Hello,

We sell radio-controlled toys under our own brand and have them made under contract. For next season we want a ready-to-fly toy quadcopter that looks like a twin-finned fighter jet. Buyers are beginners of 14 and over who fly in the living room or in a garden on a still, dry day. We expect to sell 100,000 a year.

It should look like a jet from above and from the side, with the propellers part of the shape. It will hit walls and fall onto hard floors from table height, and should then fly on. The propellers must not be the first thing to touch a wall. On the floor it stands level and can be pushed along on wheels. We want lights at the nose and under the wings.

To fit our carton, the aircraft may be at most 300 mm long, 220 mm wide and 95 mm high. It must weigh no more than 60 g.

It runs on one 3.7 V lithium cell, draws about 12 W in flight and flies for 0.09 hours (5.4 minutes) per charge. It must still climb when the cell is nearly empty. The user takes the cell out to charge it, without tools. The cell has to fit our charger, which takes a keyed two-pole plug with 2.0 mm between the poles.

Our existing 2.4 GHz hand controller flies it, at up to 30 m. When the sticks are released it should hold its height. If a propeller is blocked, the motors must stop by themselves.

The aircraft with its cell, but without controller, charger and carton, may cost us 9 US dollars ex works. At that price, assembly time counts as much as material. Broken propellers and worn motors should be replaceable at home with a small screwdriver at most.

How you build it and who supplies the parts is up to you. Please send us a design and tell us openly where it falls short.

Kind regards,
Product manager, flying toys

---

Directions: the nose points to −y, the left wing to +x, z is up from the floor. The origin lies under the middle of the rotor cross.

**What 60 g and 12 W allow**

1. **Design mass 53 g.** The pieces add up to about 45 g. I plan with 53 g to cover paint, glue and denser foam. The weight is then 0.053 × 9.81 = 0.52 N, or 13 g per rotor. As a landing case I take 1 N on one wheel, about twice the weight.

2. **Propellers of 45 mm.** For a given lift, ideal power falls as diameter grows. Propellers of 35 mm would need 45/35 = 1.3 times the power, about 15 W instead of 12.

3. **Brushed coreless motors, 7 × 16 mm, direct drive.** Each weighs 2.65 g with its shaft and needs only one transistor and a diode. Brushless motors would each need a three-phase controller, which the 9 dollars don't allow. Brushed motors of 8.5 × 20 mm weigh about 5 g, so four would add 9 g and bring the craft to 62 g. I estimate 19 g of thrust per rotor at 3.7 V and 16 g at 3.3 V. That is 76/53 = 1.4 and 64/53 = 1.2 times the weight. The propeller takes about 0.7 mN·m. At an estimated 27,000 rpm the motor can give 2 × (1 − 27/46) = 0.8 mN·m, from 2 mN·m at stall and 46,000 rpm free.

4. **A 350 mAh pouch cell, 7 × 20 × 30 mm.** It holds 3.7 × 0.35 = 1.3 Wh, which is 6.5 minutes at 12 W. A 250 mAh cell would last 4.6 minutes.

**Hiding four rotors in a jet**

5. **A plus layout.** One duct lies behind the canopy, one between the fins and one in each wing. In an X layout two ducts lie one behind the other in each wing. They take 2 × 48 + 3 × 4.5 = 110 mm of chord, where this wing has 94 mm. Grown to the full 220 mm width it would have about 115 mm, and the wings would be mere rims.

6. **The electronics set the rotor spacing.** The middle tray is 29 × 49.6 mm. Ducts of 48 mm at x ±42 and y ±52 leave 3.3 and 3.0 mm of foam between duct and tray at the tray's lower rim. Front and rear rotors turn clockwise and the wing rotors anticlockwise, so the speed difference between the pairs steers yaw. There are no control surfaces to pay for.

7. **Ducts as bumpers.** The blade tips clear the duct wall by about 1.7 mm. Seen from above, at least 6 mm of foam stands outside every duct, so foam meets the wall first. The wing's own surface ends about level with the blades, so a foam rim round each wing duct rises to 42.5 mm, about 1.7 mm above their highest point.

**A soft jet on a stiff skeleton**

8. **Bead foam (EPP, 45 g/L) for body and fins.** It springs back after a knock. In 0.5 mm polystyrene sheet the two wings alone would weigh 4 × 4,060 mm² × 0.5 mm × 1.05 g/cm³ = 8.5 g. The whole foam body with fins is estimated at 7 g. Pockets from below leave a skin of about 4.5 mm, and the tip of the nose stays solid.

9. **One polypropylene frame.** Tray, arms, motor cages, wheel legs and nose cradle are one moulding, because separate arms would add screws and assembly time. The arms are channels open downward, which makes them light, mouldable without slides and ready to take the leads.

10. **A deep front arm.** The nose wheel stands 60 mm ahead of the tray. The front arm is therefore 7 mm deep, against 3.5 mm for the wing arms, and runs through the front motor cage. I estimate that 1 N on the nose wheel still bends it by 3 mm.

11. **The foam snaps on.** Glue holds poorly on polypropylene. Six barbs catch about 85 mm² of foam; at 0.35 MPa that holds 85 × 0.35 = 30 N.

**Parts that get replaced**

12. **Motors.** Each can is pushed up into a cage of four fingers, where ribs grip it at 6.87 mm. A soft cap binds the finger ends and carries the can's rim.

13. **Propellers.** They press straight onto the 1 mm shaft and grip it over 1 mm of length, with an estimated 25 N, or 14 to 36 N over the bore's tolerance of ±0.03 mm. The loosest carries 14 N × 0.5 mm = 7 mN·m, 3.5 times the stall torque; the loss by creep is to be tested.

14. **Wheels.** Three like forks snap into the frame, so one tool serves all. The wheels run on 1.5 mm steel pins. The wheelbase is 129.5 mm and the track 72 mm.

15. **Cell.** It lies under the tray, behind a hinged door with a moulded latch. The socket hangs on a pigtail, so cell and plug lift out together and are parted in the hand.

**Electrics and leads**

16. **One board, 25.4 × 46.4 mm,** carries controller, receiver, gyro, barometer and motor transistors. The barometer holds the height, and a foam pad shields it from propeller wash. The aerial is a quarter wave: 300/2.4/4 = 31 mm.

17. **Currents.** Four motors at 1.25 A take 5 A. The cell gives 25 × 0.35 = 8.75 A and its plug carries 9 A. A blocked motor draws 3 A, the limit of its own plug, and 3 × 4.2/3.7 = 3.4 A on a full cell, for which the plug must still be cleared. The controller stops all four when one has drawn over 2 A for 0.3 s. Below about two thirds throttle a blocked motor may draw less, so this limit must be made to follow the throttle.

18. **Leads.** Two AWG 28 leads per motor run in the arm's channel. Ribs squeeze each pair by 0.15 mm, so no clips or ties are needed there.

**Making 100,000 a year**

- Body and fins: steam-chest moulded. The ducts have 1.5° of draft each way from the parting, and the fins are moulded flat.
- Frame, belly cover, door, wheels and propellers: injection moulded in PP, mostly with walls of 0.75 to 1 mm. The frame needs one slide, for the lamp's seat.
- Forks and switch cap: injection moulded in ABS.
- Motor caps and lamp barrel: injection moulded in TPE, which stretches over or squeezes into its seat.
- Board: two-layer FR4, reflowed, with switch, pigtail and aerial soldered in.
- Foam pads: die cut.
- Bought: motors, cell, connectors, switch, lamp, light strips, warning label, pins and 1.4 × 4 mm screws.

**Assembly, mostly from below**

1. Press the lamp into its barrel, lay its leads through the open slot and press the barrel into the frame.
2. Push in the motors and press on their caps.
3. Fit the barometer pad and screw in the board.
4. Snap on the body and stick on the light strips.
5. Lay the leads in their channels and plug them in.
6. Fit the switch cap and screw on the belly cover.
7. Plug in the cell and lay it in the bay. Press the foam pad into the door and pin the door on.
8. Snap in the forks with their wheels, glue on the fins and stick on the warning label.
9. Press on the propellers with the motor caps supported from below.

Service: take out the cell first, because the switch leaves it connected. A propeller then pulls off by hand. For a motor, pull off its propeller, undo the four belly screws, unplug the motor and pull off its cap.

**Check against the brief**

- Size 300 × 220 × 95 mm: met, 262 × 192 × 83 mm.
- Mass 60 g: 53 g by estimate, to be confirmed on the scales.
- One 3.7 V cell, taken out without tools, with a keyed two-pole plug of 2.0 mm pitch: met. Please confirm that BT2.0 and its polarity suit your charger. The latch's force, an estimated 4 N, is to be tested, and so is working it together with the second catch.
- 12 W and 0.09 h: to be tested. The cell holds enough for 6.5 minutes at 12 W.
- Climb on a nearly empty cell: to be tested. The reserve of 1.2 is thin, and the cages take no larger motor. If it fails, the blades must be improved or weight saved.
- Looks like a twin-finned jet, with the propellers inside its outline: met.
- Foam touches a wall first: met, at least 6 mm outside each duct, seen from above.
- Hits on walls and falls from table height: to be tested. The nose leg is the softest spot; its load in a fall, which the 1 N above doesn't cover, must first be worked out.
- Stands level, rolls, has lights at nose and wings: met, with three 11 mm wheels on axles at one height.
- 30 m range with your controller, height hold and motor cut-out: to be tested, once I have your controller's radio protocol.
- Propeller and motor replaceable at home: to be tested. A small screwdriver is the only tool, but up to 36 N for a propeller must be managed by hand, and pressing it on also loads the soft motor cap. If that is too much, the bore needs a closer tolerance.
- 9 dollars: not costed; parts, tools and assembly must be quoted before release. Brushed direct drive, the one-piece frame, snap joints and like forks serve it.

Trade-offs, none of which I can accept as they stand:

- All four ducts are open above, so they don't keep fingers out, even with the raised rims in the wings. A yellow label of 20 × 14 mm on the back, between the ducts, therefore warns against reaching into any duct from above or below, and the manual repeats it. If tests show that a blade can injure a finger, the ducts need guards. At the sides of the front duct the foam still falls to about 39.3 mm, 1.5 mm below the blades' highest point. Before release this duct must get a raised rim too, which the model doesn't have.
- Missed: the door needs no tool, which relies on the 14+ age label. To keep small children from the cell, before release it must get a second catch that has to be worked together with the latch, still without tools; this makes the door and its mould a little dearer. The model doesn't have this catch. Still to be worked out are its place, as only about 2 mm are free on each side of the cell, a direction in which the latch's thumb can't work it too, its force, and how it comes out of the mould.
- The switch cuts only the electronics' supply and holds the motors off. The cell stays connected until it is unplugged, so a shorted motor transistor would keep its propeller turning. Before release the switch must also cut the motors' supply.

design.py (build123d, millimetres) builds the pieces and their assembly, and ends with product, the parts list, where each made piece names the folder of its shop programs. Part 1 of 2:

FILE: design.py
import functools
import math

from build123d import *


# The nose points to -y, the left wing to +x; the origin is on the floor under the middle of the rotor cross.
SIDES = (1, -1)
ROTOR_X, ROTOR_Y = 42, 52
# Each rotor: x, y, its hand (1 anticlockwise from above), the angle at which its blades stand
ROTORS = {"front": (0, -ROTOR_Y, -1, -116), "right": (-ROTOR_X, 0, 1, -82), "rear": (0, ROTOR_Y, -1, 120), "left": (ROTOR_X, 0, 1, -46)}
DUCT_D, DUCT_WAIST_Z, FOAM_DRAFT = 48, 33.5, 1.5
WING_RIM_Z, WING_RIM_FOOT, WING_RIM_TOP = 42.5, 5, 3  # the rims of the wing ducts stand above the blades: their top, and their width at foot and top

# Fuselage: y, half width, belly, chine, deck, fullness of the belly, half width and height of the cockpit hump
FUSELAGE = [
    (-158.5, 0.6, 27.2, 27.8, 28.4, 2, 0.5, 0),
    (-155.5, 2.7, 24.5, 27.6, 30.4, 2, 2, 0),
    (-150, 5.2, 22, 27.5, 32.8, 2, 4, 0),
    (-140, 8.2, 19.7, 27.7, 35.7, 2, 6, 0),
    (-130, 10.4, 18.7, 28.2, 38.2, 2, 8.5, 1.2),
    (-120, 11.9, 18.4, 28.7, 39.8, 2.1, 10.5, 4.9),
    (-110, 12.8, 18.5, 29.3, 40.8, 2.2, 11.5, 7.8),
    (-100, 13.4, 19, 30, 41.4, 2.3, 12, 8),
    (-90, 15, 19.8, 30.5, 42, 2.5, 12, 7.4),
    (-80, 20, 21, 31, 42.4, 3, 11, 7),
    (-70, 25.5, 22.5, 31.7, 42.8, 3.4, 10, 5.5),
    (-60, 29.3, 24.3, 32.8, 43.2, 3.3, 10, 2.5),
    (-45, 34.5, 26.3, 34.5, 44.2, 2.8, 10, 0),
    (-28, 36.5, 27, 35.3, 46.4, 2.5, 10, 0),
    (0, 35, 27, 35.5, 46.1, 2.7, 10, 0),
    (28, 34, 27, 35.5, 44.4, 3, 8, 0),
    (55, 33, 27.5, 35.5, 43.6, 3, 7, 0.4),
    (76, 31, 29.5, 35.5, 42.8, 3, 6, 1.6),
    (85, 28, 31, 35.5, 41, 3, 6, 3),
    (90, 23, 32.4, 35.5, 39.2, 3, 5.5, 3.2),
    (93, 15, 33.8, 35.5, 37.2, 3, 5, 1.2),
]
CANOPY = [(0, -84), (6, -86), (9.3, -90.5), (8.3, -121.5), (0, -127)]  # half of its outline from above
CANOPY_STEP, CANOPY_SWELL = 0.6, 1.1  # it stands proud of the cockpit, upward and sideways
LABEL_W, LABEL_L, LABEL_T = 20, 14, 0.2  # the warning on the back, between the ducts

# Wing: half of the plan, and the crown as rows of x, leading edge (y, z), crest (y, z), trailing edge (y, z)
WING_TIP_X = 96
WING = [(19, -58), (WING_TIP_X, 3.5), (WING_TIP_X, 28), (88, 38.5), (19, 63)]
WING_CROWN = [
    (14, -66, 35.8, 0, 43.8, 75, 39.3),
    (36, -48, 36.6, 6, 41.7, 66, 39.3),
    (58, -30, 36.4, 12, 40.5, 57, 38.8),
    (79, -13, 35.6, 16, 37.9, 48, 37),
    (100, 3, 34, 20, 34.4, 40, 33.9),
]
WING_UNDER_X, WING_UNDER_Z, WING_DROOP = 30, 33, 3.4  # the flat underside, and its angle
TAILPLANE = [(20, 50), (66.5, 76), (68.5, 91), (55, 99.5), (44, 103.5), (20, 93)]
TAILPLANE_Z, TAILPLANE_T = 33.2, 4.5
EDGE_R, CORNER_R = 1.2, 2.5

# Panel lines of one side, and the pips that the tool's steam vents leave, in rosettes and singly
LINE_W, LINE_DEPTH = 1, 0.4
WING_LINES = [[(38, -38), (92, 5)], [(93, 21.5), (55, 36), (38, 42)], [(85.5, 18.5), (64, 25)], [(50, 28), (50, 35)], [(39, 28.5), (39, 39)],
              [(93.5, 28), (88, 34)], [(92.5, 24.5), (86, 31.5)], [(77, 5.5), (68.5, -1)]]
TAIL_LINES = [[(37, 79), (61, 89)], [(37, 72), (62, 84.5)], [(37, 95), (45, 99), (56, 94)]]
BACK_LINES = [[(0, 17), (16, 26)], [(15.5, 12), (15.5, -20), (9, -25), (0, -25)], [(16, -80), (13.5, -88)], [(12.5, -84), (11.5, -95)],
              [(7, -20), (10.5, -19)], [(17, -29.5), (17, -33)]]
LOUVRE, LOUVRE_STEP, LOUVRES = [(27, -38), (23.5, -41.5)], (2.2, -2.7), 3  # beside the front duct
BELLY_LINE, BELLY_LINE_DEPTH = [(30, -48), (27.5, -59), (24, -67), (20, -73)], 0.8
GUN_AT, GUN_D, GUN_TIP_D, GUN_Z, GUN_TIP_Z = (14.5, -77.5), 5.5, 3.5, 23.8, 21.6  # the print of a fill gun, under each cheek
WING_ROSETTES = [(38.5, -31.5), (75, 11), (86, 7), (60, 27), (44.5, 34), (74, -3)]
TAIL_ROSETTES, BACK_ROSETTE = [(48, 93), (39, 89)], (0, 24.5)
PIP_D, PIP_H, PIP_PITCH, LONE_PIP_H = 0.8, 0.25, 1.3, 0.7
DISC_D, DISC_H = 6, 0.4  # under each wing's first rosette
WING_PIPS = [*[(39 + 12 * k, -39.2 + 9.55 * k) for k in range(5)], (71, -6.5), (82, 3.5), (93.5, 10.5), (90, 15.5),
             (83.5, 22), (84.5, 28), (74, 25.5), (91, 28.5), (82.5, 37.5), (71.5, 40.5), (58, 45.5)]
TAIL_PIPS = [(63.5, 90.5), (62, 78.5), (59, 80.5), (53, 83), (48, 80.5), (49.5, 74.5)]
BACK_PIPS = [(20.5, 25.5), (9.5, 19.5), (10.5, -16), (23, -20), (25.5, -64), (7, -81), (10, -87), (10.6, -103), (10.2, -114.5), (9.3, -124),
             (0, -16.5), (0, -131), (0, -141)]
CANOPY_PIPS = [(7.5, -93), (7.5, -103)]

# Fin: its outline and lines as y and the height along its face
FIN_X, FIN_Z, FIN_CANT, FIN_T = 29.3, 45.9, 34, 4.5
FIN = [(28, -2.5), (70.5, 44), (86, 44), (96.5, 15.5), (82.5, -2.5)]
FIN_LINES = [[(83, 3), (92.5, 15), (83.5, 39.5), (72, 39.5)], [(67, 3), (78, 37)], [(39, 3), (71.5, 37)]]
FIN_ROSETTES = [(82, 28), (70, 27), (83.5, 16.5), (59, 15), (77.5, 6), (60.5, 5.5), (49, 5)]
FIN_PIPS = [*[(36 + 8 * k, 3 + 8.5 * k) for k in range(5)], (92.3, 21)]
FOOT_W, FOOT_Y0, FOOT_Y1 = 6.2, 28.3, 86
PAD_X0, PAD_X1, PAD_Y0, PAD_Y1, PAD_Z = 24.8, 35, 26.5, 89, 42.8
TAB_X, TAB_W, TAB_Y0, TAB_Y1, TAB_DEPTH = 29.4, 3.6, 36, 78, 5.5
FOAM_PLAY, FOAM_SQUEEZE = 0.15, 0.3  # the foam grips the tray and the peg, and clears the rest

# Pockets that core the foam out from below, each as half of its plan; they leave a skin, and a rim round the ducts, as thick as the fins
FOAM_SKIN = FIN_T
WING_POCKET = [(10, -33), (22, -38), (27.9, -29.8), (18.9, -23.5), (24, -16), (58, -19.8), (91.5, 6.9), (91.5, 26.5), (85.3, 34.6), (44.5, 49), (44.5, 37),
               (37, 36.5), (34, 31), (26, 31), (22.3, 32.6), (14.7, 24.4), (10, 24)]
ROOT_POCKET_Z = 38.8  # under the fuselage's hump the front of that pocket is deeper
COCKPIT_POCKET = {-84: [(9, 32.5), (5.3, 39.2), (2.7, 43.6), (0, 45.8)],
                  -102.7: [(7.6, 32.5), (5.1, 38), (3, 43), (0, 45.6)]}  # x and z at each y; it lies over the cradle
KEEL_POCKET = {-81: [(4.8, 37), (2.2, 41), (0, 42)], -103: [(4, 39.4), (2, 43.2), (0, 44.4)], -112: [(3.9, 37.6), (2, 41.5), (0, 42.8)],
               -121: [(3.7, 34.5), (2, 37.8), (0, 38.8)]}  # a slot over the keel, 5 under the canopy; the nose ahead of it is solid
COCKPIT_FOOT_Z = 25  # in the cradle the foam ends in flat feet
TAIL_POCKET, TAIL_POCKET_Z, TRAY_POCKET_Y, TRAY_POCKET_Z = [(24, 62), (24, 81), (15, 86.5)], 35.5, (-22.5, 17), 41

# Motor: coreless 716; with these propellers it gives 19 g of thrust at 3.7 V and 1.25 A, and 16 g at 3.3 V
CAN_D, CAN_L, CAN_TOP_Z, SHAFT_D, SHAFT_L = 7, 16, 33, 1, 5
BUSH_D, BUSH_H, END_CAP_SUNK = 2.5, 0.5, 0.4
CAN_END_Z = CAN_TOP_Z - CAN_L

# Propeller: blade rows of radius, chord, pitch angle, thickness
BLADE = [(1.2, 3, 38, 1.1), (4, 5.8, 32, 1), (8, 7.6, 26, 1), (13, 7.6, 20, 1), (18, 6, 16, 0.9), (21, 3.8, 14, 0.8), (22.4, 1.7, 13, 0.7)]
BLADE_Z, BLADE_CAMBER, BLADE_LAND = 39, 0.06, 0.25  # a cambered lens that runs out to thin edges; PP needs 0.7 at its crest to fill
HUB_D, HUB_Z0, HUB_Z1, STEM_D, STEM_Z = 4.2, 37.2, 41.8, 3, 34
HUB_PRESS, HUB_TOLERANCE, HUB_GRIP, HUB_SLIP = 0.07, 0.03, 1, 0.02  # only the end of the bore grips the shaft: 25 N on or off
PRESS, PIN_PRESS, RIB_PRESS = 0.04, 0.02, 0.13  # interference in hard plastic
CAP_STRETCH, SPIGOT_SQUEEZE, LED_SQUEEZE = 0.6, 0.4, 0.25  # interference of the soft pieces

# Frame
WALL, SHELL, DRAFT, FINE_DRAFT = 1, 0.75, 1, 0.6
RIM_Z, SEAT_Z, BEAM_Z, DECK_Z = 26.5, 30, 33.5, 39  # lower edge and top of the arms, top of the deep ones and of the tray
TRAY_W, TRAY_L, TRAY_R = 29, 49.6, 3
SPINE_W, TRAY_GAP_L, TRAY_GAP_Z = 6, 31, 30.5  # the tray is open between a spine and a hoop
HOOP_RIB_T, HOOP_RIB_H = 1.2, 2  # ribs over the tray carry the bending of the arms
ROOT_RIB_L, ROOT_RIB_T = 3.2, 1  # the walls of each arm run on into the tray and up to its deck
FLANGE = [(12, -24.4), (4.2, -28.5), (2.5, -42)]  # half of the flange along the front arm's lower edge
STRUT_FLANGE, HAUNCH_L = [(14, 18), (16.6, 18.6), (21, 28), (19.6, 28.6), (11.5, 24.3), (13.9, 22.5)], 5.5  # at the roots of the rear struts and the front arm
ARM_W, CHANNEL_W, PINCH_AT, LEAD_SQUEEZE = 3.8, 2.2, 14, 0.15  # ribs in the channels squeeze each pair of leads and hold it
COLLAR = [(0, -11.8), (6.2, -1.9), (6.2, 1.9), (0, 11.8)]  # inside of the collar that takes the arm and the lamp's leads round the front pod
POD_D, POD_TOP_Z, POD_HOLE_D, WINDOW_W, WINDOW_TOP_Z = 10.4, 34.3, 5, 2, 32
FRONT_WINDOW_TOP_Z = 25  # the front pod is part of its arm, and whole at that height
POD_BORE, FINGER_D, FINGER_END_Z = 8.3, 9.8, 14.8  # the ends of the cage stand inside the cap
RIB_L, RIB_W = 1.3, 1.1  # drafted ribs in the cage grip the upper 6 mm of the can
CAP_D, CAP_Z, CAP_FLOOR = 10.7, 13.8, 0.9
SCREW_D, SCREW_L, SCREW_CLEAR_D, PILOT_D, BOSS_D = 1.4, 4, 1.6, 1.05, 3.2  # tapping screws
BOARD_SCREWS = [(sx * 10.1, sy * 20.4) for sx in SIDES for sy in SIDES]
COVER_SCREWS = [(sx * 15.1, sy * 18) for sx in SIDES for sy in SIDES]
BOSS_TOP_Z, PILOT_DEPTH = 31.2, 3.9
FRONT_STRUT = ((12, -20.5), (29, -32.5))  # takes the leads of a light strip to the wing
PEG_D, PEG_H, PEG_Y = 2.4, 6, -145  # on the keel
MAIN_X, MAIN_Y, NOSE_Y, SOCKET_Z = 36, 45, -84.5, 12.8
REAR_STRUT, STRUT_IN, STRUT_END = ((14, 21.5), (MAIN_X - 3.6, MAIN_Y - 3.6)), 2, 1.6  # both its walls run on into the tray's
LEG_TOP, LEG_FOOT, LEG_TOP_Z = (9.6, 8.6), (8.2, 5.4), 34
TENON_W, TENON_T, TENON_H, TENON_PLAY = 6, 3, 6, 0.15  # of the forks
HOOK_T, HOOK_SLIT, HOOK_BARB, HOOK_HEAD = 1.1, 1, 0.4, 1.2  # a hook on each side of the tenon, strained 1.8 %
CRADLE = [(6.5, 19.5), (12.8, 25), (13, 30)]  # half of its outside, x and z
CRADLE_Y0, CRADLE_Y1, CRADLE_Y2, CRADLE_REAR_Z, CRADLE_WALL = -80, -90, -102.5, 21.5, 0.8
FLOOR_Z, FLOOR_WINDOW = CRADLE[0][1] + CRADLE_WALL, (4.5, 7.5)  # two windows lighten the nose
KNEE_Y0, KNEE_Y1, KNEE_CHAMFER = -70, -81.4, 2.5  # the front arm drops to the cradle
KEEL = [(6.3, CRADLE_Y2 + 1), (6.3, -118), (5, -130), (2.6, -141), (2, -148.5)]  # half of its plan
KEEL_RIB = [(KNEE_Y1 + 0.4, 10), (-96, 3.5), (-134, 2.2), (-142, 0)]  # y and height, from the knee into the nose
BARB_OUT, BARB_H, BARB_Z, KEEL_BARB_Z = 1.3, 2, 33.6, 24.3  # six barbs snap into the foam; 85 mm2 of it at 0.35 MPa hold 30 N, and the tray's grip 12 more
FRONT_BARB, REAR_BARB, KEEL_BARB, KEEL_WINDOW_W = (8.3, 12), (8.5, 10), (19.5, 15), 1.5  # where each starts along its strut or the keel, and its length
HOUSING_W, HOUSING_L = 9, 7.6
LAMP_Z, LAMP_BOSS_D, LAMP_BOSS_Y = 15.2, 7.9, -91.5
LAMP_SLOT_Y, LAMP_SLOT_H, CLIP_L, CLIP_H = -86.9, 2, 4, 1.4  # the lamp's leads lie in an open slot, then behind a clip beside the housing
BARREL_D, BARREL_L, SPIGOT_D, SPIGOT_L = 7.4, 6, 5.7, 3
LED_D, LED_FLANGE_D, LED_SEAT = 3, 3.8, 2.2  # 3 mm LED

# Wheels and forks
WHEEL_D, WHEEL_W, RIM_T, SPOKES, SPOKE_W, SPOKE_T = 11, 2, 0.9, 5, 0.9, 1.4
WHEEL_HUB_D, WHEEL_HUB_W, PIN_D, PIN_PLAY = 3.4, 4.6, 1.5, 0.2
KNURL_H, KNURL_TEETH = 0.05, 12  # on the pins
FORK_W, FORK_GAP, FORK_T, FORK_END_R, BRIDGE_T = 8, 5, 5, 1.8, 1.2
WHEELS = {"nose": (0, NOSE_Y), "right": (-MAIN_X, MAIN_Y), "left": (MAIN_X, MAIN_Y)}
AXLE_Z = WHEEL_D / 2

# Belly cover and battery door
BELLY_Z, BELLY_W, BELLY_Y0, BELLY_Y1 = 15.8, 26, -26, 27.5
BAY_W, BAY_L, BAY_Y, BAY_RIBS_Y, LEDGE_Y, LEDGE_T = 21, 33, 3.8, (-5, 13), 25.3, 1.2  # the bay takes a 702030 cell
STOP_Z, STOP_LEAD_IN, RAIL_TOP_Z = 20, (0.5, 1.5), 18.3  # stops and ribs hold the cell at its four sides; the door's rails end on the ribs
WINDOW_X, WINDOW_Y = 6.3, 17.5  # the plug on its pigtail comes out through the window over the cell
PLATE_WINDOWS_Y = [(-11.2, -6.5), (-3.5, 11.5), (21.8, 26)]  # the cell bears on the bars between them
HINGE_Y, HINGE_Z, HINGE_PIN_D, KNUCKLE_L, HINGE_PAD_L, HINGE_PAD_X, GUSSET_L = -14.9, 17.5, 1.2, 2, 3.2, 11.2, 7
DOOR_PLAY, DOOR_OPEN, DOOR_VENT, DOOR_VENTS_Y = 0.25, 97, (17, 3), (-8.4, -3.4, 11, 16)
LATCH_W, LATCH_T, LATCH_Y, LATCH_TOP_Z, LATCH_BARB, LATCH_TAB_Z, LATCH_SWING = 10, 1.3, 20.7, 24.8, 0.8, 14.7, 9.5  # it frees at 4 N
GUARD_Z = 14.4  # a rib on each side of the latch's tab takes a belly landing

# Electrics
BOARD_W, BOARD_L, BOARD_T, BOARD_R, BOARD_Z = 25.4, 46.4, 0.8, 2, 34.2
NOTCH_W, NOTCH_R, NOTCH_PLAY = 4.5, 0.5, 0.25  # the board clears the arms' ribs
CELL_W, CELL_L, CELL_T, CELL_HEAD = 20, 30, 7, (19, 2, 5.8)  # pouch cell 702030, and its protection board under tape
PIGTAIL_PADS, PIGTAIL_HOLE, BATTERY_SOCKET = [(6, -9.3), (8.6, -9.3)], 1.1, (-3, 13)  # plus and minus; the socket lies on the cell
BT2 = dict(pitch=2, w=6.1, t=3.4, h=8, floor=3.5, head=6)  # BT2.0 battery connector, 2.0 pitch
EZMATE = dict(pitch=1.2, w=4.2, back=2, front=2.5, h=1.6, plug=(3.2, 3), lip=0.4, lead_z=1.1)  # Molex Pico-EZmate, 1.2 pitch
LEAD_SOCKETS = {"front": (0, -13.8, 270), "right": (-5.9, 0, 180), "rear": (0, 16.2, 90), "left": (5.9, 0, 0),
                "left light": (10, -13.3, 270), "right light": (-10, -13.3, 270), "nose light": (-5.4, -20, 0)}  # x, y, the way the leads leave
SWITCH_AT, SWITCH_W, SWITCH_H, SWITCH_OUT = (5.4, -19.6), 5.8, 7, 10  # latching push switch 5.8 x 5.8
SWITCH_STEM, SWITCH_TRAVEL, SWITCH_LOCK, SWITCH_PIN, SWITCH_ROW, SWITCH_HOLE = 2.8, 2, 1.3, 2, 4.5, 0.9
BUTTON_D, BUTTON_PLAY, BUTTON_CUP_W, BUTTON_CUP_H, BUTTON_Z = 3.2, 0.6, 4.6, 0.9, 13.3  # it pushes straight along the switch's stem
AERIAL_AT, AERIAL_HOLE, AERIAL_L, AERIAL_Z = (10.6, 15.5), 0.7, 31, 31.5
BAROMETER_AT = (-3.6, -8.4)
CUSHION_W, CUSHION_T, CUSHION_RIM = 5, 3, 1  # open-cell pads press on the barometer and the cell
STRIP_L, STRIP_W, STRIP_T, STRIP_X, STRIP_BEHIND = 60, 3, 0.8, 63, 4  # light strips behind the leading edges
GROOVE_W, GROOVE_Z = 1.2, 33.1  # their leads lie in the foam from each front strut's end
LEAD_D, MOTOR_LEAD_D, BATTERY_LEAD_D, LEAD_BEND = 0.5, 0.65, 1.5, 3.05  # AWG 32, 28 and 22; bends in diameters


def tan(degrees):
    return math.tan(math.radians(degrees))


def up(x, y, z):
    return Plane((x, y, z), x_dir=(1, 0, 0), z_dir=(0, 0, 1))


def down(x, y, z):
    return Plane((x, y, z), x_dir=(1, 0, 0), z_dir=(0, 0, -1))


def across(y):
    """The x-z plane at y; it faces the nose."""
    return Plane.XZ.offset(-y)


def mirrored(half):
    """A whole outline from its half at +x."""
    return half + [(-x, y) for x, y in reversed(half) if x]


def both_sides(path):
    return [[(s * x, y) for x, y in path] for s in SIDES]


def heading(a, b):
    return math.degrees(math.atan2(b[1] - a[1], b[0] - a[0]))


def between(a, b, share=0.5):
    return tuple(u + (v - u) * share for u, v in zip(a, b))


def strokes(paths, width=LINE_W):
    """Lines of one width with round ends, as a sketch."""
    with BuildSketch(mode=Mode.PRIVATE) as lines:
        for path in paths:
            for a, b in zip(path, path[1:]):
                with Locations(between(a, b)):
                    SlotCenterToCenter(math.dist(a, b), width, rotation=heading(a, b))
    return lines.sketch


# ---------------------------------------------------------------- foam body

def stations(rows, count):
    """Rows at even steps on curves that pass through the given ones and never overshoot them."""
    steps = [math.hypot(b[0] - a[0], 2 * (b[1] - a[1])) for a, b in zip(rows, rows[1:])]
    rates = [[(v - u) / h for u, v in zip(a, b)] for a, b, h in zip(rows, rows[1:], steps)]
    slopes = [rates[0], *([2 * p * q / (p + q) if p * q > 0 else 0 for p, q in zip(a, b)] for a, b in zip(rates, rates[1:])), rates[-1]]
    out = []
    for i in range(count):
        s, k = sum(steps) * i / (count - 1), 0
        while k < len(steps) - 1 and s > steps[k]:
            s, k = s - steps[k], k + 1
        t, h = s / steps[k], steps[k]
        out.append([(1 + 2 * t) * (1 - t) ** 2 * a + t * (1 - t) ** 2 * h * p + t * t * (3 - 2 * t) * b + t * t * (t - 1) * h * q
                    for a, b, p, q in zip(rows[k], rows[k + 1], slopes[k], slopes[k + 1])])
    return out


def fuselage_section(y, half, belly, chine, deck, full, hump_half, hump):
    """One closed curve from the keel line round the chines, the deck and the cockpit hump."""
    side = []
    for degrees in (-90, -76, -60, -42, -20, 0, 16, 32, 46, 56, 64, 71, 78, 84, 90):
        c, s = math.cos(math.radians(degrees)), math.sin(math.radians(degrees))
        if degrees < 0:
            reach = (c ** full + (-s) ** full) ** (-1 / full)
            side.append((half * c * reach, chine + (chine - belly) * s * reach))
        else:
            side.append((half * c, chine + (deck - chine) * s + hump * max(1 - (half * c / hump_half) ** 2, 0) ** 1.5))
    points = [(x, y, z) for x, z in side] + [(-x, y, z) for x, z in side[-2:0:-1]]
    return Wire([Edge.make_spline(points, periodic=True, parameters=list(range(len(points) + 1)))])


@functools.cache
def fuselage(swell=1.0):
    return Solid.make_loft([fuselage_section(y, half * swell, *rest, hump_half * swell, hump) for y, half, *rest, hump_half, hump in stations(FUSELAGE, 42)])


@functools.cache
def wing_crown():
    """All that lies under the wing's cambered upper face."""
    with BuildPart() as crown:
        for x, y0, z0, y1, z1, y2, z2 in WING_CROWN:
            with BuildSketch(Plane.YZ.offset(x)):
                with BuildLine():
                    Spline((y0, z0), (y1, z1), (y2, z2))
                    Polyline((y2, z2), (y2, BELLY_Z), (y0, BELLY_Z), (y0, z0))
                make_face()
        loft()
    return crown.part


def panel_lines(paths, surface):
    """The cutter for lines that follow the upper face of a solid."""
    with BuildPart() as cutter:
        extrude(Plane.XY.offset(DUCT_WAIST_Z) * strokes(paths), amount=20, dir=(0, 0, 1))
        add(surface.moved(Location((0, 0, -LINE_DEPTH))), mode=Mode.SUBTRACT)
    return cutter.part


def belly_lines():
    """The cutter for the seams along the belly's edges."""
    with BuildPart() as cutter:
        extrude(Plane.XY.offset(FLOOR_Z) * strokes(both_sides(BELLY_LINE)), amount=10, dir=(0, 0, 1))
        add(fuselage().moved(Location((0, 0, BELLY_LINE_DEPTH))), mode=Mode.SUBTRACT)
    return cutter.part


@functools.cache
def rosette():
    with BuildPart() as pips:
        with Locations((0, 0), *PolarLocations(PIP_PITCH, 6).local_locations):
            Cylinder(PIP_D / 2, 2 * PIP_H)
    return pips.part


def pips(solid, places):
    """Single pips that stand upright on a solid."""
    return [Location(on_top(solid, x, y).origin) * pip() for x, y in places]


@functools.cache
def pip():
    with BuildPart() as spike:
        with BuildSketch(down(0, 0, LONE_PIP_H)):
            Circle(PIP_D / 2)
        extrude(amount=3 * LONE_PIP_H)
    return spike.part


def on_top(solid, x, y):
    """The plane that touches a solid from above at x, y."""
    point, normal = max(solid.find_intersection_points(Axis((x, y, 0), (0, 0, 1))), key=lambda hit: hit[0].Z)
    return Plane(point, z_dir=normal)


WING_UNDER = Plane((WING_UNDER_X, 0, WING_UNDER_Z), x_dir=(1, 0, -tan(WING_DROOP)), z_dir=(tan(WING_DROOP), 0, 1))


def wing_under_z(x):
    return WING_UNDER_Z - (abs(x) - WING_UNDER_X) * tan(WING_DROOP)


@functools.cache
def wing():
    with BuildPart() as half:
        with BuildSketch(Plane.XY.offset(RIM_Z)) as plan:
            Polygon(*WING, align=None)
            fillet(plan.vertices().filter_by(lambda v: v.X > ROTOR_X), CORNER_R)
        extrude(amount=20)
        add(wing_crown(), mode=Mode.INTERSECT)
        split(bisect_by=WING_UNDER)
        faces = half.faces().sort_by(SortBy.AREA)[-2:]
        fillet([edge for face in faces for edge in face.edges() if edge.center().X > WING[0][0] + 1], EDGE_R)
        add(panel_lines(WING_LINES, wing_crown()), mode=Mode.SUBTRACT)
        disc, *plain = [on_top(wing_crown(), x, y) for x, y in WING_ROSETTES]
        with Locations(disc):
            Cylinder(DISC_D / 2, 2 * DISC_H)
        with Locations(disc.offset(DISC_H), *plain):
            add(rosette())
        add(pips(wing_crown(), WING_PIPS))
    return half.part


@functools.cache
def tailplane():
    top = TAILPLANE_Z + TAILPLANE_T
    with BuildPart() as half:
        with BuildSketch(Plane.XY.offset(TAILPLANE_Z)) as plan:
            Polygon(*TAILPLANE, align=None)
            fillet(plan.vertices(), CORNER_R)
        extrude(amount=TAILPLANE_T)
        fillet(half.edges().filter_by(Axis.Z, reverse=True), EDGE_R)
        extrude(Plane.XY.offset(top) * strokes(TAIL_LINES), amount=LINE_DEPTH, dir=(0, 0, -1), mode=Mode.SUBTRACT)
        with Locations(*[(x, y, top) for x, y in TAIL_ROSETTES]):
            add(rosette())
        with Locations(*[(x, y, top) for x, y in TAIL_PIPS]):
            add(pip())
    return half.part


@functools.cache
def fin_pad():
    root = TAILPLANE_Z + TAILPLANE_T / 2
    with BuildPart() as pad:
        with BuildSketch(up((PAD_X0 + PAD_X1) / 2, (PAD_Y0 + PAD_Y1) / 2, root)):
            RectangleRounded(PAD_X1 - PAD_X0, PAD_Y1 - PAD_Y0, 2)
        extrude(amount=PAD_Z - root, taper=FOAM_DRAFT)
        fillet(pad.edges().group_by(Axis.Z)[-1], 0.8)
    return pad.part


@functools.cache
def canopy():
    with BuildPart() as hood:
        with BuildSketch(Plane.XY.offset(DUCT_WAIST_Z)) as plan:
            Polygon(*mirrored(CANOPY), align=None)
            fillet(plan.vertices(), 1.5)
        extrude(amount=20, dir=(0, 0, 1))
        add(fuselage(CANOPY_SWELL).moved(Location((0, 0, CANOPY_STEP))), mode=Mode.INTERSECT)
        add(pips(hood.part, mirrored(CANOPY_PIPS)))
    return hood.part


@functools.cache
def duct():
    """Narrowest at the mould's parting, with draft both ways."""
    reach = 20
    with BuildPart() as air:
        with BuildSketch(Plane.XZ):
            mouth = DUCT_D / 2 + reach * tan(FOAM_DRAFT)
            Polygon((0, -reach), (mouth, -reach), (DUCT_D / 2, 0), (mouth, reach), (0, reach), align=None)
        revolve(axis=Axis.Z)
    return air.part


@functools.cache
def duct_rim():
    """It stands round a wing duct, which is cut through it."""
    with BuildPart() as rim:
        Cone(DUCT_D / 2 + WING_RIM_FOOT, DUCT_D / 2 + WING_RIM_TOP, WING_RIM_Z - DUCT_WAIST_Z, align=(Align.CENTER, Align.CENTER, Align.MIN))
        fillet(rim.edges().group_by(Axis.Z)[-1], 0.8)
    return rim.part


@functools.cache
def skin():
    """The outside of the foam body."""
    with BuildPart() as body:
        add(fuselage())
        louvres = [[(x + k * LOUVRE_STEP[0], y + k * LOUVRE_STEP[1]) for x, y in LOUVRE] for k in range(LOUVRES)]
        add(panel_lines([side for path in BACK_LINES + louvres for side in both_sides(path)], fuselage()), mode=Mode.SUBTRACT)
        add(belly_lines(), mode=Mode.SUBTRACT)
        with BuildSketch(*[down(x, y, GUN_Z) for x, y in mirrored([GUN_AT])]):
            Circle(GUN_D / 2)
        extrude(amount=GUN_Z - FLOOR_Z, mode=Mode.SUBTRACT)
        with BuildSketch(*[down(x, y, GUN_Z) for x, y in mirrored([GUN_AT])]):
            Circle(GUN_TIP_D / 2)
        extrude(amount=GUN_Z - GUN_TIP_Z)
        with Locations(on_top(fuselage(), *BACK_ROSETTE)):
            add(rosette())
        add(pips(fuselage(), mirrored(BACK_PIPS)))
        add(canopy())
        for half in (wing(), tailplane(), fin_pad()):
            add([half, half.mirror(Plane.YZ)])
        with Locations(*[(s * ROTOR_X, 0, DUCT_WAIST_Z) for s in SIDES]):
            add(duct_rim())
        with Locations(*[(x, y, DUCT_WAIST_Z) for x, y, _, _ in ROTORS.values()]):
            add(duct(), mode=Mode.SUBTRACT)
    return body.part


# The frame's arms and struts: root, end, and the height of the top at each
FRONT_ARM = ((0, -TRAY_L / 2 + SHELL / 2), (0, KNEE_Y1), BEAM_Z, BEAM_Z)
ARMS = [((0, TRAY_L / 2 - SHELL / 2), (0, ROTOR_Y), SEAT_Z, SEAT_Z),
        *[(a, b, SEAT_Z, SEAT_Z) for a, b in both_sides(((TRAY_W / 2 - SHELL / 2, 0), (ROTOR_X, 0)))]]
FRONT_STRUTS = [(a, b, SEAT_Z, SEAT_Z) for a, b in both_sides(FRONT_STRUT)]
REAR_STRUTS = [(a, b, BEAM_Z + 1, SEAT_Z + 1) for a, b in both_sides(REAR_STRUT)]


def along(a, b):
    """The level plane at a whose x axis points to b."""
    return Plane((*a, 0), x_dir=(b[0] - a[0], b[1] - a[1], 0), z_dir=(0, 0, 1))


def beam(a, b, width, side):
    """A drafted bar, as wide as given at the rim; side is its outline, as distance from a toward b and height."""
    with BuildPart() as bar:
        with BuildSketch(Plane.XZ):
            Polygon(*side, align=None)
        extrude(amount=width, both=True)
        with BuildSketch(Plane.YZ):
            Polygon(*mirrored([(width / 2 + (RIM_Z - z) * tan(FINE_DRAFT), z) for z in (0, DECK_Z)]), align=None)
        extrude(amount=2 * ROTOR_Y, both=True, mode=Mode.INTERSECT)
    return along(a, b).location * bar.part


def arm(a, b, root_z, end_z, width=ARM_W, rise=0.0, before=0.0, beyond=0.0, lean=0.0):
    end = math.dist(a, b) + beyond
    return beam(a, b, width, [(-before, RIM_Z), (end, RIM_Z), (end - lean, end_z + rise), (lean - before, root_z + rise)])


def front_arm(width=ARM_W, grow=0.0, before=0.0):
    """It rises in a haunch to the tray's deck, runs through the front pod, and drops in a knee to the cradle's floor."""
    a, b, *_ = FRONT_ARM
    knee, floor, end, top = a[1] - KNEE_Y0, a[1] - CRADLE_Y0, a[1] - KNEE_Y1 + grow, BEAM_Z + grow
    return beam(a, b, width, [(-before, RIM_Z), (knee, RIM_Z), (floor, CRADLE[0][1]), (end, CRADLE[0][1]),
                              (end - 0.15, top - KNEE_CHAMFER), (end - KNEE_CHAMFER, top), (HAUNCH_L, top), (0.3, top + HAUNCH_L - 0.7), (-before, top + HAUNCH_L - 0.7)])


def keel_rib(grow=0.0):
    (root, height), (tip, _) = KEEL_RIB[0], KEEL_RIB[-1]
    with BuildPart() as rib:
        with BuildSketch(up(0, (root + tip) / 2, FLOOR_Z)):
            Rectangle(WALL + 2 * grow, root - tip + 1)
        extrude(amount=height + 1, taper=FINE_DRAFT)
        with BuildSketch(Plane.YZ):
            Polygon((root, FLOOR_Z), *[(y, FLOOR_Z + h + grow) for y, h in KEEL_RIB], *[(tip, FLOOR_Z)] * (grow > 0), align=None)
        extrude(amount=WALL, both=True, mode=Mode.INTERSECT)
    return rib.part


# The barbs of one side, each on the left of its run: the run, start and length, back and face of its wall, foot and underside
BARBS = [(FRONT_STRUT, *FRONT_BARB, CHANNEL_W / 2, ARM_W / 2, RIM_Z, BARB_Z), (REAR_STRUT, *REAR_BARB, CHANNEL_W / 2, ARM_W / 2, RIM_Z, BARB_Z),
         (((0, CRADLE_Y2), (0, PEG_Y)), *KEEL_BARB, -WALL / 4, WALL / 2, CRADLE[0][1], KEEL_BARB_Z)]


def barbs(grow=0.0):
    """Each has a ramp above and a flat underside, under which the tool's core comes up."""
    with BuildPart() as hooks:
        for run, start, length, back, face, foot, under in BARBS:
            back, face, top = back - grow, face + grow + 0.02, under + BARB_H + grow
            with BuildSketch(Plane(along(*run).location * Plane.YZ.offset(start - grow).location)):
                Polygon((back, foot), (face, foot), (face + (under - foot) * tan(FINE_DRAFT), under), (face + BARB_OUT, under),
                        (face + BARB_OUT, under + 0.5 + grow), (back + 0.6 + 2 * grow, top), (back + 0.1, top), align=None)
            extrude(amount=length + 2 * grow)
        mirror(about=Plane.YZ)
    return hooks.part


def flanges(grow=0.0):
    with BuildPart() as plates:
        for outline in (mirrored(FLANGE), *both_sides(STRUT_FLANGE)):
            with BuildSketch(Plane.XY.offset(RIM_Z)):
                Polygon(*outline, align=None)
                if grow:
                    offset(amount=grow, kind=Kind.INTERSECTION)
            extrude(amount=SHELL + grow, dir=(0, 0, 1))
    return plates.part


def cradle_side(grow=0.0):
    """The cradle seen from the side, as y and z."""
    top = CRADLE[-1][1] + grow
    return [(CRADLE_Y0 + grow, SOCKET_Z), (CRADLE_Y0 + grow, CRADLE_REAR_Z + grow), (CRADLE_Y1 + grow / 2, top),
            (CRADLE_Y2 - grow + 0.2, top), (CRADLE_Y2 - grow - 0.1, SOCKET_Z)]


def cradle_inside(shrink=0.0):
    """The room in the cradle, as x and z."""
    (x0, _), (x1, z1), (x2, z2) = CRADLE
    inset = CRADLE_WALL + shrink
    return mirrored([(x0 - 0.4 * inset, FLOOR_Z), (x1 - inset, z1 + 0.4 * inset), (x2 - inset + 0.2, z2 + 4)])


def hoop_ribs(grow=0.0):
    """Two blades that cross on the tray's deck."""
    inset = 2 * (DECK_Z - RIM_Z) * tan(DRAFT) + 2 * FOAM_SQUEEZE - 2 * grow
    with BuildPart() as blades:
        for size in ((TRAY_W - inset, HOOP_RIB_T + 2 * grow), (HOOP_RIB_T + 2 * grow, TRAY_L - inset)):
            with BuildSketch(Plane.XY.offset(DECK_Z)):
                Rectangle(*size)
            extrude(amount=HOOP_RIB_H + grow, taper=FINE_DRAFT)
        with BuildSketch(Plane.XY.offset(DECK_Z)):
            Circle(BOSS_D / 2 + grow)  # takes the sprue
        extrude(amount=HOOP_RIB_H + grow)
    return blades.part


def strip_place(s):
    """Under the wing, along its leading edge, with the lamps facing down."""
    (x0, y0), (x1, y1) = WING[:2]
    sweep = (y1 - y0) / (x1 - x0)
    y = y0 + (STRIP_X - x0) * sweep + STRIP_BEHIND * math.hypot(1, sweep)
    return Plane((s * STRIP_X, y, wing_under_z(STRIP_X)), x_dir=(s, sweep, -tan(WING_DROOP)), z_dir=(-s * tan(WING_DROOP), 0, -1))


STRIP_GROOVE = [FRONT_STRUT[1], *[tuple(strip_place(1).from_local_coords((-STRIP_L / 2 - short, 0, 0)))[:2] for short in (3, 0.7)]]


@functools.cache
def frame_seat():
    """The recess in the foam's belly that takes the frame."""
    play, start, slot = FOAM_PLAY, BELLY_Z - 2, ARM_W + 2 * FOAM_PLAY
    with BuildPart() as seat:
        with BuildSketch(Plane.YZ):
            Polygon(*cradle_side(2 * play), align=None)
        extrude(amount=DUCT_D / 2, both=True)
        with BuildSketch(across(CRADLE_Y0 + 1)):
            Polygon(*cradle_inside(play), align=None)
        extrude(amount=CRADLE_Y0 - CRADLE_Y2 + 2, dir=(0, -1, 0), mode=Mode.SUBTRACT)
        feet_y0, feet_y1 = COCKPIT_POCKET
        with BuildSketch(up(0, (feet_y0 + feet_y1) / 2, start)):
            Rectangle(DUCT_D, feet_y0 - feet_y1)
        extrude(amount=COCKPIT_FOOT_Z - start)
        with BuildSketch(Plane.XY.offset(RIM_Z)):
            RectangleRounded(TRAY_W - 2 * FOAM_SQUEEZE, TRAY_L - 2 * FOAM_SQUEEZE, TRAY_R - FOAM_SQUEEZE)
        extrude(amount=DECK_Z - RIM_Z, taper=DRAFT)
        add([arm(*run, slot, before=1, beyond=2) for run in ARMS + FRONT_STRUTS] + [arm(*run, slot, before=STRUT_IN, beyond=2) for run in REAR_STRUTS])
        add([front_arm(slot, play, before=1), keel_rib(play), flanges(play), hoop_ribs(play), barbs(play + 0.02)])
        add(beam((0, KNEE_Y0), (0, KNEE_Y1), slot, [(0, start), (KNEE_Y0 - CRADLE_Y0, start), (KNEE_Y0 - CRADLE_Y0, RIM_Z), (0, RIM_Z)]))
        with BuildSketch(up(0, PEG_Y, FLOOR_Z)):
            Circle(PEG_D / 2 - FOAM_SQUEEZE)
        extrude(amount=PEG_H + 2 * play, taper=DRAFT)
        with BuildSketch(*[up(s * MAIN_X, MAIN_Y, RIM_Z) for s in SIDES]):
            RectangleRounded(LEG_TOP[0] + play, LEG_TOP[1] + play, 1.5)
            RectangleRounded(LEG_TOP[0] - 2, LEG_TOP[1] - 2, 1, mode=Mode.SUBTRACT)  # the foam plugs the leg, and takes its blows
        extrude(amount=LEG_TOP_Z - RIM_Z)
        with BuildSketch(Plane.XY.offset(start)):
            Polygon(*mirrored(KEEL), align=None)
            offset(amount=2 * play, kind=Kind.INTERSECTION)
        extrude(amount=FLOOR_Z - start, dir=(0, 0, 1))
        extrude(Plane.XY.offset(RIM_Z) * strokes(both_sides(STRIP_GROOVE), GROOVE_W), amount=GROOVE_Z - RIM_Z, dir=(0, 0, 1))
    return seat.part


def pocket_plan(outline):
    """It keeps a rim round each duct."""
    with BuildSketch(Plane.XY.offset(RIM_Z), mode=Mode.PRIVATE) as plan:
        Polygon(*outline, align=None)
        with Locations(*[(x, y) for x, y, _, _ in ROTORS.values()]):
            Circle(DUCT_D / 2 + FOAM_SKIN + 0.1, mode=Mode.SUBTRACT)
        fillet(plan.vertices().filter_by(lambda v: abs(v.Y) > 0.01), 1)
    return plan.sketch


@functools.cache
def foam_pockets():
    with BuildPart() as in_wing:
        add(wing_crown().moved(Location((-2, 0, 0.1 - FOAM_SKIN))))
        with BuildSketch(up(0, -ROTOR_Y, RIM_Z)):
            Rectangle(ROTOR_X, ROTOR_Y - 10, align=Align.MIN)
        extrude(amount=ROOT_POCKET_Z - RIM_Z)
        extrude(pocket_plan(WING_POCKET), amount=DECK_Z - RIM_Z, taper=DRAFT, mode=Mode.INTERSECT)
    with BuildPart() as in_tail:
        extrude(pocket_plan(mirrored(TAIL_POCKET)), amount=TAIL_POCKET_Z - RIM_Z, taper=FOAM_DRAFT)
    with BuildPart() as in_cockpit:
        for y, arch in COCKPIT_POCKET.items():
            with BuildSketch(across(y)):
                Polygon(*mirrored([(arch[0][0] + 0.2, COCKPIT_FOOT_Z - 1), *arch]), align=None)
        loft()
    with BuildPart() as over_keel:
        for y, arch in KEEL_POCKET.items():
            with BuildSketch(across(y)):
                Polygon(*mirrored([(arch[0][0] + 0.5, CRADLE[0][1]), *arch]), align=None)
        loft(ruled=True)
    with BuildPart() as over_tray:
        with BuildSketch(up(0, sum(TRAY_POCKET_Y) / 2, DECK_Z - 0.5)):
            RectangleRounded(TRAY_W - 3, TRAY_POCKET_Y[1] - TRAY_POCKET_Y[0], TRAY_R)
        extrude(amount=TRAY_POCKET_Z - DECK_Z + 0.5, taper=FOAM_DRAFT)
    return [in_wing.part, in_wing.part.mirror(Plane.YZ), in_tail.part, in_cockpit.part, over_keel.part, over_tray.part]


@functools.cache
def make_body():
    with BuildPart() as body:
        add(skin())
        for room in (frame_seat(), *foam_pockets()):
            add(room, mode=Mode.SUBTRACT)
        with BuildSketch(*[down(s * TAB_X, (TAB_Y0 + TAB_Y1) / 2, PAD_Z) for s in SIDES]):
            RectangleRounded(TAB_W + FOAM_PLAY, TAB_Y1 - TAB_Y0 + 2 * FOAM_PLAY, 1)
        extrude(amount=TAB_DEPTH + 2 * FOAM_PLAY, taper=FOAM_DRAFT, mode=Mode.SUBTRACT)  # slots for the fins
    return body.part


def make_warning_label():
    """It follows the curve of the fuselage's back."""
    with BuildPart() as label:
        with BuildSketch(Plane.XY.offset(DUCT_WAIST_Z)):
            RectangleRounded(LABEL_W, LABEL_L, 1.5)
        extrude(amount=20)
        add(fuselage().moved(Location((0, 0, LABEL_T))), mode=Mode.INTERSECT)
        add(fuselage(), mode=Mode.SUBTRACT)
    return label.part


FIN_PLANE = Plane((FIN_X, 0, FIN_Z), x_dir=(0, 1, 0), z_dir=(1, 0, -tan(FIN_CANT)))


@functools.cache
def make_left_fin():
    with BuildPart() as fin:
        with BuildSketch(FIN_PLANE) as outline:
            Polygon(*FIN, align=None)
            fillet(outline.vertices().filter_by(lambda v: v.Y > 0), CORNER_R)
        extrude(amount=FIN_T / 2, both=True)
        fillet(fin.edges().filter_by(FIN_PLANE), 0.9)
        split(bisect_by=Plane.XY.offset(FIN_Z - 0.2))
        for s in SIDES:
            face = FIN_PLANE.offset(s * FIN_T / 2)
            extrude(face * strokes(FIN_LINES, 1.2), amount=LINE_DEPTH, both=True, mode=Mode.SUBTRACT)
            with Locations(*[face * Location(place) for place in FIN_ROSETTES]):
                add(rosette())
            with Locations(*[face * Location(place) for place in FIN_PIPS]):
                Cylinder(PIP_D / 2, 2 * LONE_PIP_H)
        with BuildSketch(up(FIN_X, (FOOT_Y0 + FOOT_Y1) / 2, PAD_Z)):
            RectangleRounded(FOOT_W, FOOT_Y1 - FOOT_Y0, 0.8)
        extrude(amount=FIN_Z - PAD_Z)
        with BuildSketch(down(TAB_X, (TAB_Y0 + TAB_Y1) / 2, PAD_Z)):
            RectangleRounded(TAB_W, TAB_Y1 - TAB_Y0, 1)
        extrude(amount=TAB_DEPTH, taper=FOAM_DRAFT)
    return fin.part


def make_right_fin():
    with BuildPart() as fin:
        add(make_left_fin())
        mirror(about=Plane.YZ, mode=Mode.REPLACE)
    return fin.part


# ---------------------------------------------------------------- frame

def inboard(name):
    """The angle from a pod toward the middle of the craft."""
    return heading(ROTORS[name][:2], (0, 0))


def cushion_rim(plane):
    """It stands on a face and grips a foam pad."""
    inside = CUSHION_W - FOAM_SQUEEZE
    with BuildPart() as rim:
        with BuildSketch(plane):
            RectangleRounded(inside + 2 * SHELL, inside + 2 * SHELL, 1.4)
            RectangleRounded(inside, inside, 0.6, mode=Mode.SUBTRACT)
        extrude(amount=CUSHION_RIM)
    return rim.part


def collar(grow, top):
    with BuildPart() as lozenge:
        for z in (RIM_Z, top):
            with BuildSketch(up(0, -ROTOR_Y, z)):
                Polygon(*mirrored(COLLAR), align=None)
                offset(amount=grow - (z - RIM_Z) * tan(DRAFT), kind=Kind.INTERSECTION)
        loft(ruled=True)
    return lozenge.part


# The ribs that pinch the leads in their channels: where, which way the channel runs, the width of the pair
PINCHES = [*[(between((x, y), (0, 0), PINCH_AT / math.hypot(x, y)), inboard(name), 2 * MOTOR_LEAD_D) for name, (x, y, _, _) in ROTORS.items()],
           *[(between(a, b, share), heading(a, b), 2 * LEAD_D) for a, b in both_sides(FRONT_STRUT) for share in (0.35, 0.9)],
           ((0, KNEE_Y0 + 1), 90, 2 * LEAD_D)]
CLIP_GAP = 2 * LEAD_D - LEAD_SQUEEZE


@functools.cache
def channels():
    """The ways of the leads, open downward; those of the rear struts only save weight."""
    inside = dict(width=CHANNEL_W, rise=-SHELL)
    with BuildPart() as room:
        add([arm(*run, **inside, before=1, beyond=1) for run in ARMS + FRONT_STRUTS])
        for a, b, root_z, end_z in REAR_STRUTS:  # shut at both ends, under a roof of one thickness
            fall = (root_z - end_z) / (STRUT_IN + math.dist(a, b))
            add(arm(a, b, root_z - fall * (STRUT_IN + STRUT_END), end_z + fall * STRUT_END, **inside, before=-STRUT_END, beyond=-STRUT_END, lean=0.1))
        add([front_arm(CHANNEL_W, -SHELL, before=1), collar(0.1, SEAT_Z - SHELL)])
        with BuildSketch(*[up(x, y, RIM_Z).rotated((0, 0, inboard(name))) for name, (x, y, _, _) in ROTORS.items()]):
            Circle(POD_D / 2)
        extrude(amount=BEAM_Z - RIM_Z, taper=-DRAFT, mode=Mode.SUBTRACT)
        for at, turn, pair in PINCHES:
            with BuildSketch(up(*at, RIM_Z).rotated((0, 0, turn))):
                with GridLocations(0, pair - LEAD_SQUEEZE + CHANNEL_W, 1, 2):
                    Circle(CHANNEL_W / 2)
            extrude(amount=BEAM_Z - RIM_Z, taper=-FINE_DRAFT, mode=Mode.SUBTRACT)
    return room.part


@functools.cache
def frame_hollows():
    """What is open downward: the tray round its posts and ribs, the channels, the cages and the pilot holes."""
    ceiling = DECK_Z - SHELL
    with BuildPart() as room:
        with BuildSketch(Plane.XY.offset(RIM_Z)):
            RectangleRounded(TRAY_W - 2 * SHELL, TRAY_L - 2 * SHELL, TRAY_R - SHELL)
        extrude(amount=ceiling - RIM_Z, taper=DRAFT)
        with BuildSketch(*[down(x, y, ceiling) for x, y in BOARD_SCREWS]):
            Circle(BOSS_D / 2)
        extrude(amount=ceiling - BOARD_Z - BOARD_T, taper=DRAFT, mode=Mode.SUBTRACT)
        with BuildSketch(down(0, 0, ceiling)):
            with GridLocations(TRAY_W, (ARM_W + CHANNEL_W) / 2, 2, 2):
                Rectangle(2 * ROOT_RIB_L, ROOT_RIB_T)
            with GridLocations((ARM_W + CHANNEL_W) / 2, TRAY_L, 2, 2):
                Rectangle(ROOT_RIB_T, 2 * ROOT_RIB_L)
        extrude(amount=ceiling - RIM_Z, taper=FINE_DRAFT, mode=Mode.SUBTRACT)
        add(cushion_rim(down(*BAROMETER_AT, ceiling)), mode=Mode.SUBTRACT)
        add(channels())
        with BuildSketch(Plane.XY.offset(RIM_Z)):
            with Locations(*COVER_SCREWS):
                Circle(PILOT_D / 2 + 0.03)
        extrude(amount=PILOT_DEPTH, taper=FINE_DRAFT)
        with BuildSketch(Plane.XY.offset(BOARD_Z)):
            with Locations(*BOARD_SCREWS):
                Circle(PILOT_D / 2 + 0.03)
        extrude(amount=DECK_Z - BOARD_Z, taper=FINE_DRAFT)
        for name, (x, y, _, _) in ROTORS.items():
            with BuildSketch(up(x, y, FINGER_END_Z)):
                Circle(POD_BORE / 2)
            extrude(amount=CAN_TOP_Z - FINGER_END_Z, taper=FINE_DRAFT)
            with BuildSketch(down(x, y, CAN_TOP_Z)):
                with PolarLocations((CAN_D - RIB_PRESS + RIB_L) / 2, 4, 45):
                    RectangleRounded(RIB_L, RIB_W, 0.4)
            extrude(amount=CAN_TOP_Z - FINGER_END_Z - 0.6, taper=FINE_DRAFT, mode=Mode.SUBTRACT)
            for turn in (0, 90, 180, 270):
                top = SEAT_Z - WALL if turn == 0 else FRONT_WINDOW_TOP_Z if name == "front" else WINDOW_TOP_Z
                with BuildSketch(up(x, y, FINGER_END_Z)):
                    Rectangle(POD_D / 2 + 0.5, WINDOW_W + 0.15, rotation=inboard(name) + turn, align=(Align.MIN, Align.CENTER))
                extrude(amount=top - FINGER_END_Z, taper=FINE_DRAFT)
    return room.part

@functools.cache
def frame_wells():
    """What is open upward: the sides of the tray, the legs, the windows over the nose fork's hooks, and the holes for the shafts."""
    step, hooks = SOCKET_Z + TENON_H, TENON_W + 2 * HOOK_BARB + 0.2
    with BuildPart() as room:
        with BuildSketch(down(0, 0, DECK_Z)):
            with GridLocations(SPINE_W + TRAY_W / 2, (TRAY_GAP_L + ARM_W + 0.4) / 2, 2, 2):
                RectangleRounded(TRAY_W / 2, (TRAY_GAP_L - ARM_W - 0.4) / 2, 1)
            with Locations((BAROMETER_AT[0], -BAROMETER_AT[1])):
                RectangleRounded(CUSHION_W + 2 * SHELL, CUSHION_W + 2 * SHELL, 1.5, mode=Mode.SUBTRACT)
        extrude(amount=DECK_Z - TRAY_GAP_Z, taper=DRAFT)
        for s in SIDES:
            for z, (w, t) in ((step, (hooks + 0.2, TENON_T + 2.2)), (RIM_Z, (LEG_TOP[0] - 1.8, LEG_TOP[1] - 1.8)), (LEG_TOP_Z, (LEG_TOP[0] - 1.64, LEG_TOP[1] - 1.64))):
                with BuildSketch(up(s * MAIN_X, MAIN_Y, z)):
                    RectangleRounded(w, t, 0.8)
            loft(ruled=True)
        with BuildSketch(down(0, NOSE_Y, FLOOR_Z)):
            Rectangle(hooks + 0.1, TENON_T + 0.3)
            Rectangle(TENON_W / 2, 2 * TENON_T, mode=Mode.SUBTRACT)
        extrude(amount=FLOOR_Z - step, taper=FINE_DRAFT)
        with BuildSketch(*[up(x, y, CAN_TOP_Z) for x, y, _, _ in ROTORS.values()]):
            Circle(POD_HOLE_D / 2)
        extrude(amount=POD_TOP_Z - CAN_TOP_Z)
    return room.part


def fork_sockets():
    with BuildPart() as room:
        with BuildSketch(*[up(x, y, SOCKET_Z) for x, y in WHEELS.values()]):
            Rectangle(TENON_W + TENON_PLAY, TENON_T + TENON_PLAY)
        extrude(amount=TENON_H, taper=FINE_DRAFT)
    return room.part


def lamp_bore(past=0.0):
    """The lamp's seat, slit at the left so that the leads are laid in from the side."""
    with BuildPart() as room:
        for d, y in ((SPIGOT_D, LAMP_BOSS_Y + SPIGOT_L + 0.2), (LED_FLANGE_D, LAMP_SLOT_Y)):
            with BuildSketch(across(y)):
                with Locations((0, LAMP_Z)):
                    Circle(d / 2)
            extrude(amount=y - LAMP_BOSS_Y + past)
        with BuildSketch(across(LAMP_SLOT_Y)):
            with Locations((0, LAMP_Z)):
                Rectangle(HOUSING_W / 2 + 0.5, LAMP_SLOT_H, align=(Align.MIN, Align.CENTER))
        extrude(amount=LAMP_SLOT_Y - LAMP_BOSS_Y + 1 + past, taper=0 if past else -FINE_DRAFT)
    return room.part


@functools.cache
def pod():
    """The outside of a motor cage."""
    r = POD_D / 2
    with BuildPart() as cage:
        with BuildSketch(Plane.XZ) as half:
            Polygon((0, FINGER_END_Z), (FINGER_D / 2 - 0.2, FINGER_END_Z), (FINGER_D / 2 - 0.03, FINGER_END_Z + 0.4), (FINGER_D / 2, CAN_END_Z),
                    (r - (RIM_Z - CAN_END_Z) * tan(FINE_DRAFT), CAN_END_Z), (r, RIM_Z),
                    (r - (POD_TOP_Z - RIM_Z) * tan(DRAFT), POD_TOP_Z), (0, POD_TOP_Z), align=None)
            fillet(half.vertices().group_by(Axis.Y)[-1].sort_by(Axis.X)[-1], 1.6)
        revolve(axis=Axis.Z)
    return cage.part


@functools.cache
def peg():
    with BuildPart() as spike:
        with BuildSketch(Plane.XZ):
            r = PEG_D / 2
            Polygon((0, 0), (r, 0), (r - (PEG_H - 1) * tan(DRAFT), PEG_H - 1), (r / 2, PEG_H), (0, PEG_H), align=None)
        revolve(axis=Axis.Z)
    return spike.part


@functools.cache
def cradle():
    """The saddle that holds the foam nose, with the nose leg's housing, the lamp's boss and the keel."""
    under = CRADLE[0][1]
    with BuildPart() as nose:
        with BuildPart():
            with BuildSketch(across(CRADLE_Y0)):
                Polygon(*mirrored(CRADLE), align=None)
                Polygon(*cradle_inside(), align=None, mode=Mode.SUBTRACT)
            extrude(amount=CRADLE_Y0 - CRADLE_Y2 + 1, dir=(0, -1, 0))
            with BuildSketch(Plane.YZ):
                Polygon(*cradle_side(), align=None)
            extrude(amount=DUCT_D / 2, both=True, mode=Mode.INTERSECT)
            with BuildSketch(down(0, (LAMP_BOSS_Y + CRADLE_Y2) / 2 + 0.5, FLOOR_Z)):
                with GridLocations(FLOOR_WINDOW[0] + 2 * WALL, 0, 2, 1):
                    RectangleRounded(*FLOOR_WINDOW, 1)
            extrude(amount=CRADLE_WALL, mode=Mode.SUBTRACT)
        with BuildSketch(down(0, NOSE_Y, under)):
            RectangleRounded(HOUSING_W, HOUSING_L, 1)
        extrude(amount=under - SOCKET_Z, taper=DRAFT)
        with BuildPart():
            root = LAMP_SLOT_Y - 0.4
            with BuildSketch(across(root)):
                with BuildLine():
                    r = LAMP_BOSS_D / 2
                    Polyline((r, LAMP_Z), (r + 0.1, under), (-r - 0.1, under), (-r, LAMP_Z))
                    ThreePointArc((-r, LAMP_Z), (0, LAMP_Z - r), (r, LAMP_Z))
                make_face()
            extrude(amount=root - LAMP_BOSS_Y + 1, dir=(0, -1, 0))
            split(bisect_by=Plane((0, LAMP_BOSS_Y, LAMP_Z + BARREL_D / 2), z_dir=(0, 1, tan(FINE_DRAFT))))
        with BuildSketch(Plane.XY.offset(under)) as keel:
            Polygon(*mirrored(KEEL), align=None)
            fillet(keel.vertices().group_by(Axis.Y)[0], 1)
            with Locations((0, CRADLE_Y2 - KEEL_BARB[0] - KEEL_BARB[1] / 2)):
                Rectangle(WALL + 2 * KEEL_WINDOW_W, KEEL_BARB[1], mode=Mode.SUBTRACT)
        extrude(amount=CRADLE_WALL, dir=(0, 0, 1))
        add(keel_rib())
        with BuildSketch(down(HOUSING_W / 2 + CLIP_GAP + SHELL / 2, NOSE_Y + 1, under)):
            Rectangle(SHELL, CLIP_L)
        extrude(amount=CLIP_H)
    return nose.part


@functools.cache
def make_frame():
    with BuildPart() as frame:
        with BuildSketch(Plane.XY.offset(RIM_Z)):
            RectangleRounded(TRAY_W, TRAY_L, TRAY_R)
        extrude(amount=DECK_Z - RIM_Z, taper=DRAFT)
        add([arm(*run) for run in ARMS + FRONT_STRUTS] + [arm(*run, before=STRUT_IN) for run in REAR_STRUTS])
        add([front_arm(), flanges(), collar(0.1 + SHELL, SEAT_Z)])
        with BuildSketch(*[up(x, y, RIM_Z) for x, y in COVER_SCREWS]):
            Circle(BOSS_D / 2)
        extrude(amount=BOSS_TOP_Z - RIM_Z, taper=DRAFT)
        with Locations(*[Location((x, y), inboard(name)) for name, (x, y, _, _) in ROTORS.items()]):
            add(pod())
        for s in SIDES:  # main legs
            for z, (w, t) in ((SOCKET_Z, LEG_FOOT), (RIM_Z, LEG_TOP), (LEG_TOP_Z, (LEG_TOP[0] - 0.16, LEG_TOP[1] - 0.16))):
                with BuildSketch(up(s * MAIN_X, MAIN_Y, z)):
                    RectangleRounded(w, t, 1.5)
            loft(ruled=True)
        add([cradle(), hoop_ribs(), barbs()])
        with Locations((0, PEG_Y, FLOOR_Z)):
            add(peg())
        for room in (frame_hollows(), frame_wells(), fork_sockets(), lamp_bore()):
            add(room, mode=Mode.SUBTRACT)
    return frame.part


def make_motor_cap():
    """Stretched over the cage's fingers, it draws them onto the can; two ribs key into the side windows and carry the can's rim."""
    height, bore = CAN_END_Z - CAP_Z, FINGER_D - CAP_STRETCH
    with BuildPart() as cap:
        with BuildSketch(Plane.XZ) as half:
            Polygon((0, 0), (CAP_D / 2 - 0.05, 0), (CAP_D / 2, height), (bore / 2 + 0.15, height), (bore / 2, height - 0.3),
                    (bore / 2, CAP_FLOOR), (0, CAP_FLOOR), align=None)
            chamfer(half.vertices().group_by(Axis.Y)[0].sort_by(Axis.X)[-1], 0.6)
        revolve(axis=Axis.Z)
        with BuildSketch(Plane.XY.offset(CAP_FLOOR)):
            with Locations(*[(0, s * CAN_D / 2) for s in SIDES]):
                Rectangle(WALL + 0.4, 2.6)
        extrude(amount=height - CAP_FLOOR)
    return cap.part


def make_lamp_barrel():
    """A soft lamp holder, along z from its shoulder; the LED goes in from the rear, up to its flange."""
    with BuildPart() as barrel:
        with BuildSketch(Plane.XZ) as half:
            bore, seat, spigot, r = (LED_D - LED_SQUEEZE) / 2, LED_FLANGE_D / 2 + 0.05, (SPIGOT_D + SPIGOT_SQUEEZE) / 2, BARREL_D / 2
            Polygon((seat, -SPIGOT_L), (spigot - 0.35, -SPIGOT_L), (spigot, -SPIGOT_L + 0.5), (spigot, 0), (r, 0), (r, 1.6),
                    (r - 0.3, 1.9), (r - 0.4, BARREL_L), (bore + 0.5, BARREL_L), (bore, BARREL_L - 1.2), (bore, LED_SEAT), (seat, LED_SEAT), align=None)
            fillet(half.vertices().group_by(Axis.Y)[-1].sort_by(Axis.X)[-1], 1)
        revolve(axis=Axis.Z)
    return barrel.part


# ---------------------------------------------------------------- rotors and wheels

def blade_edge(row, share, lift=0.0):
    """A point of a blade's section, as y and z: share runs from -1 at the trailing to 1 at the leading edge."""
    _, chord, angle, _ = row
    along, rise = share * chord / 2, BLADE_CAMBER * chord * (1 - share * share)
    return along * math.cos(math.radians(angle)), along * math.sin(math.radians(angle)) + rise + lift
